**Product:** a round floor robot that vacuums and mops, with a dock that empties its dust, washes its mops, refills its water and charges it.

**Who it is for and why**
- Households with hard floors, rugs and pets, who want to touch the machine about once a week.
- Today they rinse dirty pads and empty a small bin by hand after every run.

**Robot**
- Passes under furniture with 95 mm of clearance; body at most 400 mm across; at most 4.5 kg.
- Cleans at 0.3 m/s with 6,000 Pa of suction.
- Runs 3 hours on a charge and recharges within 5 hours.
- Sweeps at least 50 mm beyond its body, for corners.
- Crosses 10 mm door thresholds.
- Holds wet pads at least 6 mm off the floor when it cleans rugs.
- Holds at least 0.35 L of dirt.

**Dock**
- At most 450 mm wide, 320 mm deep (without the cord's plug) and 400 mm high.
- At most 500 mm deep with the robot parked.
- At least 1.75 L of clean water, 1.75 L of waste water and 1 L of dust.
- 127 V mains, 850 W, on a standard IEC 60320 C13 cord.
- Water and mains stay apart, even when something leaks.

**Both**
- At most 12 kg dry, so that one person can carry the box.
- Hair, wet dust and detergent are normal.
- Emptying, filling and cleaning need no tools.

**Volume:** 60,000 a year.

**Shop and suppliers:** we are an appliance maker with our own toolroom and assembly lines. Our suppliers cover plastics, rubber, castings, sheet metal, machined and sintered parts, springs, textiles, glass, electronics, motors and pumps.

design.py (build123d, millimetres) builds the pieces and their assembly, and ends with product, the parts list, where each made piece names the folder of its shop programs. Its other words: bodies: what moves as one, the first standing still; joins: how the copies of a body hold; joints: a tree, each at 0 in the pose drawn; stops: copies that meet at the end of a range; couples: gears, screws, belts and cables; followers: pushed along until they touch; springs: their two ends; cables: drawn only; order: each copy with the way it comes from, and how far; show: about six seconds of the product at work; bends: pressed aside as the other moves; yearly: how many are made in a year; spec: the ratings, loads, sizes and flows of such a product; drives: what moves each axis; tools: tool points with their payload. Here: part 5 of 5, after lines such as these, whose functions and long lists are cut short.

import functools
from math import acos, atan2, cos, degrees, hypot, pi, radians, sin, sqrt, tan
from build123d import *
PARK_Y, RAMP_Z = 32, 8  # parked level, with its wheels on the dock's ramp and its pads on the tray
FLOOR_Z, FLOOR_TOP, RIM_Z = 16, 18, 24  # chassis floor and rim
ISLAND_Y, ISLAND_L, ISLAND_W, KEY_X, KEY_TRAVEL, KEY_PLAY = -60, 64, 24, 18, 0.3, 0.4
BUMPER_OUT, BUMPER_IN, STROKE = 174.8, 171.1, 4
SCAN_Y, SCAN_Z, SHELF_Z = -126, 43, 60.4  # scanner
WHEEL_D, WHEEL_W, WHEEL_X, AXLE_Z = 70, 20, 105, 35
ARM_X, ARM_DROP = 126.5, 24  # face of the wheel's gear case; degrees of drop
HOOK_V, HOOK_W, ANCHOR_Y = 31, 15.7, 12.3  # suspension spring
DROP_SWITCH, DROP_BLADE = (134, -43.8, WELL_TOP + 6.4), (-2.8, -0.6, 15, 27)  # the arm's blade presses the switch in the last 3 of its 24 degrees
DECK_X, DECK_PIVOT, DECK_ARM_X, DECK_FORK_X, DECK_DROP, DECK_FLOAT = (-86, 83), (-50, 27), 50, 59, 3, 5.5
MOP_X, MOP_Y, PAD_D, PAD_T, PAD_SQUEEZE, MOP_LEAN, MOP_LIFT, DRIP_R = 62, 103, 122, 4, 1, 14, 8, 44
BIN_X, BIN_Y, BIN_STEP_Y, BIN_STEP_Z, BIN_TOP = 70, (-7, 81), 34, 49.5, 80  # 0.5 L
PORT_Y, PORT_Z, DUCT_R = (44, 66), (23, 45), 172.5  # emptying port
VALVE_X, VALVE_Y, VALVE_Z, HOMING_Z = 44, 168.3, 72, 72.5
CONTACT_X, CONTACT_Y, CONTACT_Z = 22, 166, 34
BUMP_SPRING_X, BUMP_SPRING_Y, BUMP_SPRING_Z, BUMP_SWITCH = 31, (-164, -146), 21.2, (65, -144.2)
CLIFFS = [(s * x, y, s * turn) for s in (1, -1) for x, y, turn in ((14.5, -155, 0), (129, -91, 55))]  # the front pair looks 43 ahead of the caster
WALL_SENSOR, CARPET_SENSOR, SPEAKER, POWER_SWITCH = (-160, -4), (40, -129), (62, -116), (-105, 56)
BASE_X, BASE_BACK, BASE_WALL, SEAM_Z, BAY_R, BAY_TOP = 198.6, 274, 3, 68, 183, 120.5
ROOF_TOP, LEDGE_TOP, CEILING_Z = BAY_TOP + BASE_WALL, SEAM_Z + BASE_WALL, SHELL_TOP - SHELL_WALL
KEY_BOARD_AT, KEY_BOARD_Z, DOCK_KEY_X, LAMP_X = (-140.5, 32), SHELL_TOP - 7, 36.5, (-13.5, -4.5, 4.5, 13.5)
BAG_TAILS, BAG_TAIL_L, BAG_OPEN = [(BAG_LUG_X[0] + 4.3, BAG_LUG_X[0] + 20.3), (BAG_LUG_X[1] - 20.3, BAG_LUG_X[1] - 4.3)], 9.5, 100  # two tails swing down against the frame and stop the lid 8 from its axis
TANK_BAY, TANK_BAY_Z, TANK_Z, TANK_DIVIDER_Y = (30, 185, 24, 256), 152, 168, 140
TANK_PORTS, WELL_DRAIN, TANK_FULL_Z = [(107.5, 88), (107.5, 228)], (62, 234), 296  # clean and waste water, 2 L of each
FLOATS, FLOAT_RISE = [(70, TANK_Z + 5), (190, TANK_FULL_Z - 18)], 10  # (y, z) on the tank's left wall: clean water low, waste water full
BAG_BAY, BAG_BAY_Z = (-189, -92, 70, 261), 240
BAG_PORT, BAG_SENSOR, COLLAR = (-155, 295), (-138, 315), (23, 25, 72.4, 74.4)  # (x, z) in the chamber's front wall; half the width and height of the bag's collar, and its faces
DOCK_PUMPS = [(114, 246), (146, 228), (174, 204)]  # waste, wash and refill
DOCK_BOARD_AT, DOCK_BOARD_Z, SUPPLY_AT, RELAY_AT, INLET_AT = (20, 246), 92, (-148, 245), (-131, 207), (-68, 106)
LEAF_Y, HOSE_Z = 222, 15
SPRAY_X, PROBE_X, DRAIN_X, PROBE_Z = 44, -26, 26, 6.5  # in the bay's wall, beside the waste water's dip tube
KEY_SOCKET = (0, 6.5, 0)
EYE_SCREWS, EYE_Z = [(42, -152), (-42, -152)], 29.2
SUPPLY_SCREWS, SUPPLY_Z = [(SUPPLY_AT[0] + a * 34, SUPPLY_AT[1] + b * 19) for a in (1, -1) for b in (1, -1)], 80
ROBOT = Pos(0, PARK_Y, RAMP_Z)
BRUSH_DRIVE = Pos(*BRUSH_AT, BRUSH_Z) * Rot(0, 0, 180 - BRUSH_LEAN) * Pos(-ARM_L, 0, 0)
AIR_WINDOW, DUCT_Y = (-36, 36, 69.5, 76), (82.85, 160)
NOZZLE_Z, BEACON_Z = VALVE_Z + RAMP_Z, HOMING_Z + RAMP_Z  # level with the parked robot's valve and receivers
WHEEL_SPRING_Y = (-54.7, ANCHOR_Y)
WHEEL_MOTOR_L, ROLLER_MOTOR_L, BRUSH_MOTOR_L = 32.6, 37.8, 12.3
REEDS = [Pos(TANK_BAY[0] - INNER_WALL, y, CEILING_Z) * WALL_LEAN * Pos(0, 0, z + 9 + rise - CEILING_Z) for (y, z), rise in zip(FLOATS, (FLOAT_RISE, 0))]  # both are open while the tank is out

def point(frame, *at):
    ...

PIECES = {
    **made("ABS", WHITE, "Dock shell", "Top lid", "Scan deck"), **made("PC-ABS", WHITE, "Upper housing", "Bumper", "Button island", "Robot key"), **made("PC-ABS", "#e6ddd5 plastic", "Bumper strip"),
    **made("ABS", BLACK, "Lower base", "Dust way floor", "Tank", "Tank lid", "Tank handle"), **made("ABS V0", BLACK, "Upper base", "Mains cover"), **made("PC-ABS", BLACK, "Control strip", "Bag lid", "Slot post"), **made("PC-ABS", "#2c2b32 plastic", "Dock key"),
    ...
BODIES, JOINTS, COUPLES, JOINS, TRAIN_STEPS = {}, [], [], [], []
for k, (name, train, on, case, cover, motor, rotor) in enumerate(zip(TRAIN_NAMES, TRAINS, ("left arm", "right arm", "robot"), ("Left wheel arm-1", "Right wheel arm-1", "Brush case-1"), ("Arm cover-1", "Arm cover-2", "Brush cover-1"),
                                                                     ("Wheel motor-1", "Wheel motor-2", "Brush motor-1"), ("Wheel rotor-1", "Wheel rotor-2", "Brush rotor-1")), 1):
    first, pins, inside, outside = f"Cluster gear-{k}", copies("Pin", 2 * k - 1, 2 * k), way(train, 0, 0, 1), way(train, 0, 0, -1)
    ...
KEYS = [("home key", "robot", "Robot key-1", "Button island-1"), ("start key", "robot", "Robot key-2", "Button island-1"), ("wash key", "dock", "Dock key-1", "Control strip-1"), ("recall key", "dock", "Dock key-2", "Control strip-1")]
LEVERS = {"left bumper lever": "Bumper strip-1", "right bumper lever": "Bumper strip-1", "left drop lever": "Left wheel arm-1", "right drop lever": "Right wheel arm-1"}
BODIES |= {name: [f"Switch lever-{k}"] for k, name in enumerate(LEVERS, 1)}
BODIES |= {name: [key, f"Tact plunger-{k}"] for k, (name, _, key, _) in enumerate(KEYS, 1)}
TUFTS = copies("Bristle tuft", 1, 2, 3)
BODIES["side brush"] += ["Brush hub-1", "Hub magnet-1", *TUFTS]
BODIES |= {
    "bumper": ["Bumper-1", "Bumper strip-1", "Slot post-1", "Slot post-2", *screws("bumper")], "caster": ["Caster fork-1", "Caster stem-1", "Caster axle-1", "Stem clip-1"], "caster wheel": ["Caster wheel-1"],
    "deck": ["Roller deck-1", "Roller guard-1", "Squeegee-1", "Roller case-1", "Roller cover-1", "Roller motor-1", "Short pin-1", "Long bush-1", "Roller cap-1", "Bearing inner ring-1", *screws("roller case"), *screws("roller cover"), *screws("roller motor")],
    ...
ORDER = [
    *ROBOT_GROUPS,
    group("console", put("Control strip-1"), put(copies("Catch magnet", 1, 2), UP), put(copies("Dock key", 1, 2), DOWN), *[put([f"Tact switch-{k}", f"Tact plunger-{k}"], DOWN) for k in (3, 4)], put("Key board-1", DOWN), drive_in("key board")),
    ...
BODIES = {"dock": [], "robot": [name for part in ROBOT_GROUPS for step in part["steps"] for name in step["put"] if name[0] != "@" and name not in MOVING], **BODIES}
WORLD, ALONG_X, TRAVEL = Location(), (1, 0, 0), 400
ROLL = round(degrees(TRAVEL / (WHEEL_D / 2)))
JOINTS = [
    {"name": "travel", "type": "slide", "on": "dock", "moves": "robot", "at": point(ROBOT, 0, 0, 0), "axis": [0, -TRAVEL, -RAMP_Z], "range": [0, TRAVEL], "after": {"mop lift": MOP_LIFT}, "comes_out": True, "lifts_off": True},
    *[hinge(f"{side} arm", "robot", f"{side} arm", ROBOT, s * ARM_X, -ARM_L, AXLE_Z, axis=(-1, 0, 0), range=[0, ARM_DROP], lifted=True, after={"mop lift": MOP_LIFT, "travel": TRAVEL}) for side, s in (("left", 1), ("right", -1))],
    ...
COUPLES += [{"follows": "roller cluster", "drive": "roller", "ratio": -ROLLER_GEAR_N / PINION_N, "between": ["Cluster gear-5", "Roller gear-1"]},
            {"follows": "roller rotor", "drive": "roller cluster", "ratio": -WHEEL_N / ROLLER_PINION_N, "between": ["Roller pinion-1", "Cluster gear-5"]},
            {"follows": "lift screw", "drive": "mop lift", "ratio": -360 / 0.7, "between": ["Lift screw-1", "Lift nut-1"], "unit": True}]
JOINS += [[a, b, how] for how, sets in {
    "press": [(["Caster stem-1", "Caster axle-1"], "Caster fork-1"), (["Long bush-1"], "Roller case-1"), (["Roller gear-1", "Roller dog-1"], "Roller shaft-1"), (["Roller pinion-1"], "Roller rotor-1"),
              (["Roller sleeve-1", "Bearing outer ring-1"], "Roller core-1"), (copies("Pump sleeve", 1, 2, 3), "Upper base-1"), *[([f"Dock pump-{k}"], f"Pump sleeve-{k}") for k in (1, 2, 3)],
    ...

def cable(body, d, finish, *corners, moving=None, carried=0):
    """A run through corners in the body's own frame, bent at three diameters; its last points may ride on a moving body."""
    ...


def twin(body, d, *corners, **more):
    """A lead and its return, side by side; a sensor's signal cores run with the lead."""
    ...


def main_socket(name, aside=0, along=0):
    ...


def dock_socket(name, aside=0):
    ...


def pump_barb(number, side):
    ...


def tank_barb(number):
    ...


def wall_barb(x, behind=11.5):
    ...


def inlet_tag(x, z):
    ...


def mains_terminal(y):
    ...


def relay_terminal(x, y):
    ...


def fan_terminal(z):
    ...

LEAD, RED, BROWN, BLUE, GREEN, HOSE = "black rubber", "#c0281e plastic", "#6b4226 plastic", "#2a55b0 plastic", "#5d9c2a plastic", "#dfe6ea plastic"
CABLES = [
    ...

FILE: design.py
    *twin("robot", 0.9, main_socket("homing"), 71, (11, -23, 71), (-101, -9, 77), (-48, 162.5, 72.5), (-10, DUCT_Y[1] + 2.5, HOMING_Z)),  # homing
    *twin("robot", 0.9, main_socket("left front cliff"), 71, (35, -106, 69), (37, -109, 51), (14, -147, 56), (10.5, -147, 26.5), (CLIFFS[0][0] - 4, CLIFFS[0][1] + 4, FLOOR_TOP + 8.5)),  # left front cliff
    *twin("robot", 0.9, main_socket("right front cliff"), 71, (-35, -108, 69), (-35, -108, 47), (-35, -146, 54), (-10, -147, 48), (-10.5, -146, 26.5), (-CLIFFS[0][0] + 4, CLIFFS[0][1] + 4, FLOOR_TOP + 8.5)),  # right front cliff
    *twin("robot", 1, main_socket("obstacle"), 71, (-12, -101, 69), (-15, -108, 35), (-6, -142, 38.2), (-6, -153, EYE_Z + 9)),  # obstacle
    *twin("robot", 1, main_socket("scanner"), 71, (23, -100, 73), (23, -104, 52), (26, -126, 52), (21, SCAN_Y, SCAN_Z + 9)),  # scanner
    *twin("robot", 0.9, main_socket("side brush"), 71, (-46, -103, 69), (-62, -103, 22), (-67, -127.7, 25.7), point(BRUSH_DRIVE, 8, 0, -BRUSH_MOTOR_L - 2)),  # side brush
    *twin("robot", 0.9, main_socket("speaker"), 71, (46, -100, 67), 31, (*SPEAKER, FLOOR_TOP + 4)),  # speaker
    *twin("robot", 0.9, main_socket("carpet"), 72, (40, -106, 72), (40, -106, 32), 32, (*CARPET_SENSOR, FLOOR_TOP + 9)),  # carpet
    *twin("robot", 0.9, main_socket("wall"), 78, (-93, -70, 79), 79, (*WALL_SENSOR, FLOOR_TOP + 35)),  # wall
    *twin("robot", 0.9, main_socket("left drop"), 78, (134, -34, 78), (134, -34, 63.4), (DROP_SWITCH[0], DROP_SWITCH[1] + 5, DROP_SWITCH[2])),  # left drop
    *twin("robot", 0.9, main_socket("left bumper"), 76, (83, -82, 69), (65, -134, 21), (BUMP_SWITCH[0], BUMP_SWITCH[1] + 5, FLOOR_TOP + 3)),  # left bumper
    *twin("robot", 0.9, main_socket("left side cliff"), 69, (87, -67, 79), 45, (*CLIFFS[1][:2], FLOOR_TOP + 10)),  # left side cliff
    *twin("robot", 0.9, main_socket("right drop"), 75, (-135, -34, 73), (-134, -36, 63.4), (-DROP_SWITCH[0], DROP_SWITCH[1] + 5, DROP_SWITCH[2])),  # right drop
    *twin("robot", 0.9, main_socket("right bumper"), 72, (-84, -85, 72), (-84, -85, 21), (-65, -134, 21), (-BUMP_SWITCH[0], BUMP_SWITCH[1] + 5, FLOOR_TOP + 3)),  # right bumper
    *twin("robot", 0.9, main_socket("right side cliff"), 70, (-81, -92, 71), (-84, -88, 33), 40, (*CLIFFS[3][:2], FLOOR_TOP + 10)),  # right side cliff
    cable("dock", 5, HOSE, (*WELL_DRAIN, TANK_BAY_Z - 8), 122, (111, 216, 76), (26, 245, 15), wall_barb(DRAIN_X)),  # drain of the tank's well
    cable("dock", 5, HOSE, wall_barb(0), (0, 246, 15), (132, 246, 31), (122, 205, 31), (122, 197, 148), 149, pump_barb(0, 1)),  # waste in
    cable("dock", 5, HOSE, pump_barb(0, -1), 148, (73, 242, 150), (79, 235, 123), 115, tank_barb(1)),  # waste out
    cable("dock", 5, HOSE, pump_barb(1, 1), 149, (115, 191, 149), (114, 203, 58), (78, 242, 35), (44, 237, 15), wall_barb(SPRAY_X)),  # left spray
    cable("dock", 5, HOSE, pump_barb(1, 1), 149, (119, 190, 149), (115, 205, 54), (-44, 251, 15), wall_barb(-SPRAY_X)),  # right spray
    cable("dock", 5, HOSE, tank_barb(0), 126, (164, 206, 129), (149, 269, 128), (124, 256, 149), 149, pump_barb(1, -1)),  # wash in
    cable("dock", 5, HOSE, tank_barb(0), 125, 152, pump_barb(2, -1)),  # refill in
    cable("dock", 5, HOSE, pump_barb(2, 1), 149, (136, 200, 149), (87, 234, 74), (44, 244, 80), (VALVE_X, PARK_Y + VALVE_Y + 21.5, NOZZLE_Z)),  # refill out
    cable("dock", 2.2, BROWN, inlet_tag(-7, 2), (-75, 222, 108), (-114, 222, 108), 108, mains_terminal(4)),  # live
    cable("dock", 2.2, BLUE, inlet_tag(7, 2), (-61, 219, 108), (-120, 219, 109), 105, mains_terminal(-4)),  # neutral
    cable("dock", 2.2, GREEN, inlet_tag(0, 9), (-68, 222, 115), (-75, 206, 115), (-75, 206, 170), fan_terminal(40)),  # earth
    cable("dock", 2.2, BLUE, mains_terminal(-4), 102, (-114, 214, 102), (-78, 206, 102), (-78, 206, 157), fan_terminal(27)),  # fan neutral
    cable("dock", 2.2, BROWN, relay_terminal(10, -6), 106, (-81, 206, 106), (-81, 206, 150), fan_terminal(20)),  # fan live
    cable("dock", 2.2, BROWN, mains_terminal(4), 108, 114, relay_terminal(10, 6)),  # relay live
    *twin("dock", 1.9, (SUPPLY_AT[0] - 34, SUPPLY_AT[1], SUPPLY_Z + 10), 112, (-106, 249, 121), (-43, 237, 121), 119, dock_socket("supply")),  # supply
    *twin("dock", 1.1, dock_socket("relay"), 111, 114, relay_terminal(-10, 0)),  # relay
    *twin("dock", 2, dock_socket("keys"), 314, (-18, 38, 314), 314, (KEY_BOARD_AT[0] + KEY_SOCKET[0], KEY_BOARD_AT[1] + KEY_SOCKET[1], KEY_BOARD_Z)),  # keys
    *twin("dock", 0.9, dock_socket("bag"), 307, (-108, 24, 294), (-138, 45, 315), (BAG_SENSOR[0], BAG_BAY[2] - 12, BAG_SENSOR[1])),  # bag
    *twin("dock", 0.9, dock_socket("beacon"), 106, (-15, 221, 104), (-8, 225, 80.5), (-8, 221, BEACON_Z)),  # beacon
    cable("dock", 1.6, RED, dock_socket("contacts", -2.5), 107, (23, 219, 107), 79, (CONTACT_X, LEAF_Y + 6.5, SEAM_Z)),  # contact plus
    cable("dock", 1.6, LEAD, dock_socket("contacts", 2.5), 112, (-22, 217, 101), 74, (-CONTACT_X, LEAF_Y + 6.5, SEAM_Z)),  # contact minus
    *twin("dock", 0.9, dock_socket("tray"), 114, (91, 206, 110), (90, 225, 35), (-26, 223, 15), wall_barb(PROBE_X, 6)),  # tray
    *twin("dock", 0.9, dock_socket("clean level"), 124, (57, 65, 144), 141, point(REEDS[0], -2.5, 0, -3.5)),  # clean level
    *twin("dock", 0.9, dock_socket("waste level"), 110, 154, point(REEDS[1], -2.5, 0, -3.5)),  # waste level
    *twin("dock", 1.1, dock_socket("waste pump"), 106, (105, 258, 112), (105, 261, 98), (DOCK_PUMPS[0][0] - 4, DOCK_PUMPS[0][1] + 15, LEDGE_TOP + 27)),  # waste pump
    *twin("dock", 1.1, dock_socket("wash pump"), 108, (78, 231, 104), (133, 232, 98), (134, 243, 98), (DOCK_PUMPS[1][0] - 4, DOCK_PUMPS[1][1] + 15, LEDGE_TOP + 27)),  # wash pump
    *twin("dock", 1.1, dock_socket("refill pump"), 103, (70, 227, 108), (149, 195, 98), (156, 219, 98), (DOCK_PUMPS[2][0] - 4, DOCK_PUMPS[2][1] + 15, LEDGE_TOP + 27)),  # refill pump
]

product = {
    "name": "Robot vacuum and mop with self-cleaning dock", "yearly": 60000, "pieces": PIECES, "bodies": BODIES, "joins": JOINS, "joints": JOINTS, "couples": COUPLES, "order": ORDER,
    "stops": [{"joint": joint, "at": at, "between": [a, b]} for joint, at, a, b in (
        ("travel", 0, "Upper housing-1", "Lower base-1"), ("bumper", 0, "Bumper strip-1", "Chassis-1"), ("bumper", STROKE, "Bumper strip-1", "Chassis-1"), ("deck", -DECK_DROP, "Roller deck-1", "Chassis-1"), ("deck", DECK_FLOAT, "Roller deck-1", "Keeper washer-3"),
        ("left arm", 0, "Left wheel arm-1", "Left wheel housing-1"), ("right arm", 0, "Right wheel arm-1", "Right wheel housing-1"), ("left arm", ARM_DROP, "Left wheel arm-1", "Chassis-1"), ("right arm", ARM_DROP, "Right wheel arm-1", "Chassis-1"),
        ("mop lift", 0, "Mop carriage-1", "Chassis-1"), ("mop lift", MOP_LIFT, "Mop carriage-1", "Fan table-1"), ("tank", 0, "Tank-1", "Dock shell-1"), ("bag lid", BAG_OPEN, "Bag lid-1", "Control strip-1"),
        *[(name, at, f"Float-{k}", f"Float cage-{k}") for k, name in ((1, "clean float"), (2, "waste float")) for at in (0, FLOAT_RISE)],
        *[stop for k, (name, _, key, panel) in enumerate(KEYS, 1) for stop in ((name, -KEY_PLAY, key, panel), (name, KEY_TRAVEL, f"Tact plunger-{k}", f"Tact switch-{k}"))])],
    "followers": [{"joint": name, "between": [f"Switch lever-{k}", cam], "toward": 1} for k, (name, cam) in enumerate(LEVERS.items(), 1)],
    "bends": [["Inlet seal-1", "Roller deck-1"], *[[tuft, "Lower base-1"] for tuft in TUFTS], *[[f"Spring contact-{k}", f"Charging contact-{k}"] for k in (1, 2)]],
    "springs": [*[{"copy": f"Wheel spring-{k}", "from": [arm, point(ROBOT, s * (ARM_X + HOOK_W), WHEEL_SPRING_Y[0], AXLE_Z + HOOK_V)], "to": ["robot", point(ROBOT, s * (ARM_X + HOOK_W), WHEEL_SPRING_Y[1], AXLE_Z + HOOK_V)]} for k, s, arm in ((1, 1, "left arm"), (2, -1, "right arm"))],
                *[{"copy": f"Bumper spring-{k}", "from": ["bumper", point(ROBOT, s * BUMP_SPRING_X, BUMP_SPRING_Y[0], BUMP_SPRING_Z)], "to": ["robot", point(ROBOT, s * BUMP_SPRING_X, BUMP_SPRING_Y[1], BUMP_SPRING_Z)]} for k, s in ((1, 1), (2, -1))]],
    "cables": CABLES,
    "tools": [{"on": "Dust bin-1", "at": point(ROBOT, 0, 40, 50), "payload_kg": 0.25}],  # a full bin and tank
    "drives": [{"joint": joint, "by": [fixed, turning], "rated": rated, "peak": peak, "speed": speed, "brake": False} for joint, fixed, turning, rated, peak, speed in (
        ("left wheel", "Wheel motor-1", "Wheel rotor-1", 0.25, 0.9, 490), ("right wheel", "Wheel motor-2", "Wheel rotor-2", 0.25, 0.9, 490), ("roller", "Roller motor-1", "Roller rotor-1", 0.05, 0.25, 7800),
        ("side brush", "Brush motor-1", "Brush rotor-1", 0.03, 0.1, 900), ("left mop", "Mop motor-1", "Mop shaft-1", 0.2, 0.45, 900), ("right mop", "Mop motor-2", "Mop shaft-2", 0.2, 0.45, 900),
        ("mop lift", "Lift motor-1", "Lift screw-1", 20, 45, 5), ("scanner", "Scanner base-1", "Scanner head-1", 0.003, 0.008, 2160), ("fan", "Blower-1", "Blower rotor-1", 0.016, 0.02, 120000), ("dock fan", "Dock fan-1", "Dock fan rotor-1", 0.16, 0.3, 180000))],
    "show": [{"move": {"left mop": 540, "right mop": -540, "dock fan": 1440, "bag lid": 60, "tank lid": 60}, "seconds": 1}, {"move": {"mop lift": MOP_LIFT, "bag lid": 0, "tank lid": 0, "scanner": 360}, "seconds": 0.8},
             {"move": {"travel": TRAVEL, "left wheel": ROLL, "right wheel": -ROLL, "caster": 180, "caster wheel": 900, "side brush": 1080, "roller": 2160, "scanner": 1800, "fan": 3600}, "seconds": 2.4},
             {"move": {"mop lift": 0, "bumper": STROKE, "deck": 3, "side brush": 1440, "roller": 2880, "scanner": 2160, "fan": 4320}, "seconds": 0.6},
             {"move": {"bumper": 0, "deck": 0, "left mop": 1440, "right mop": -1440, "side brush": 2160, "roller": 4320, "scanner": 2880, "fan": 7200}, "seconds": 1.4, "steady": True}],
    "spec": {"grams": 10000, "volts": 127, "watts": 850, "run_hours": 3,
             "flows": [{"of": "air", "bar": 0.2, "in": point(ROBOT, -BIN_X - 12, sum(PORT_Y) / 2, sum(PORT_Z) / 2), "out": [BAG_PORT[0], BAG_BAY[2] - 4, BAG_PORT[1]], "bore": 18}]}}  # from the bin's flap to the bag
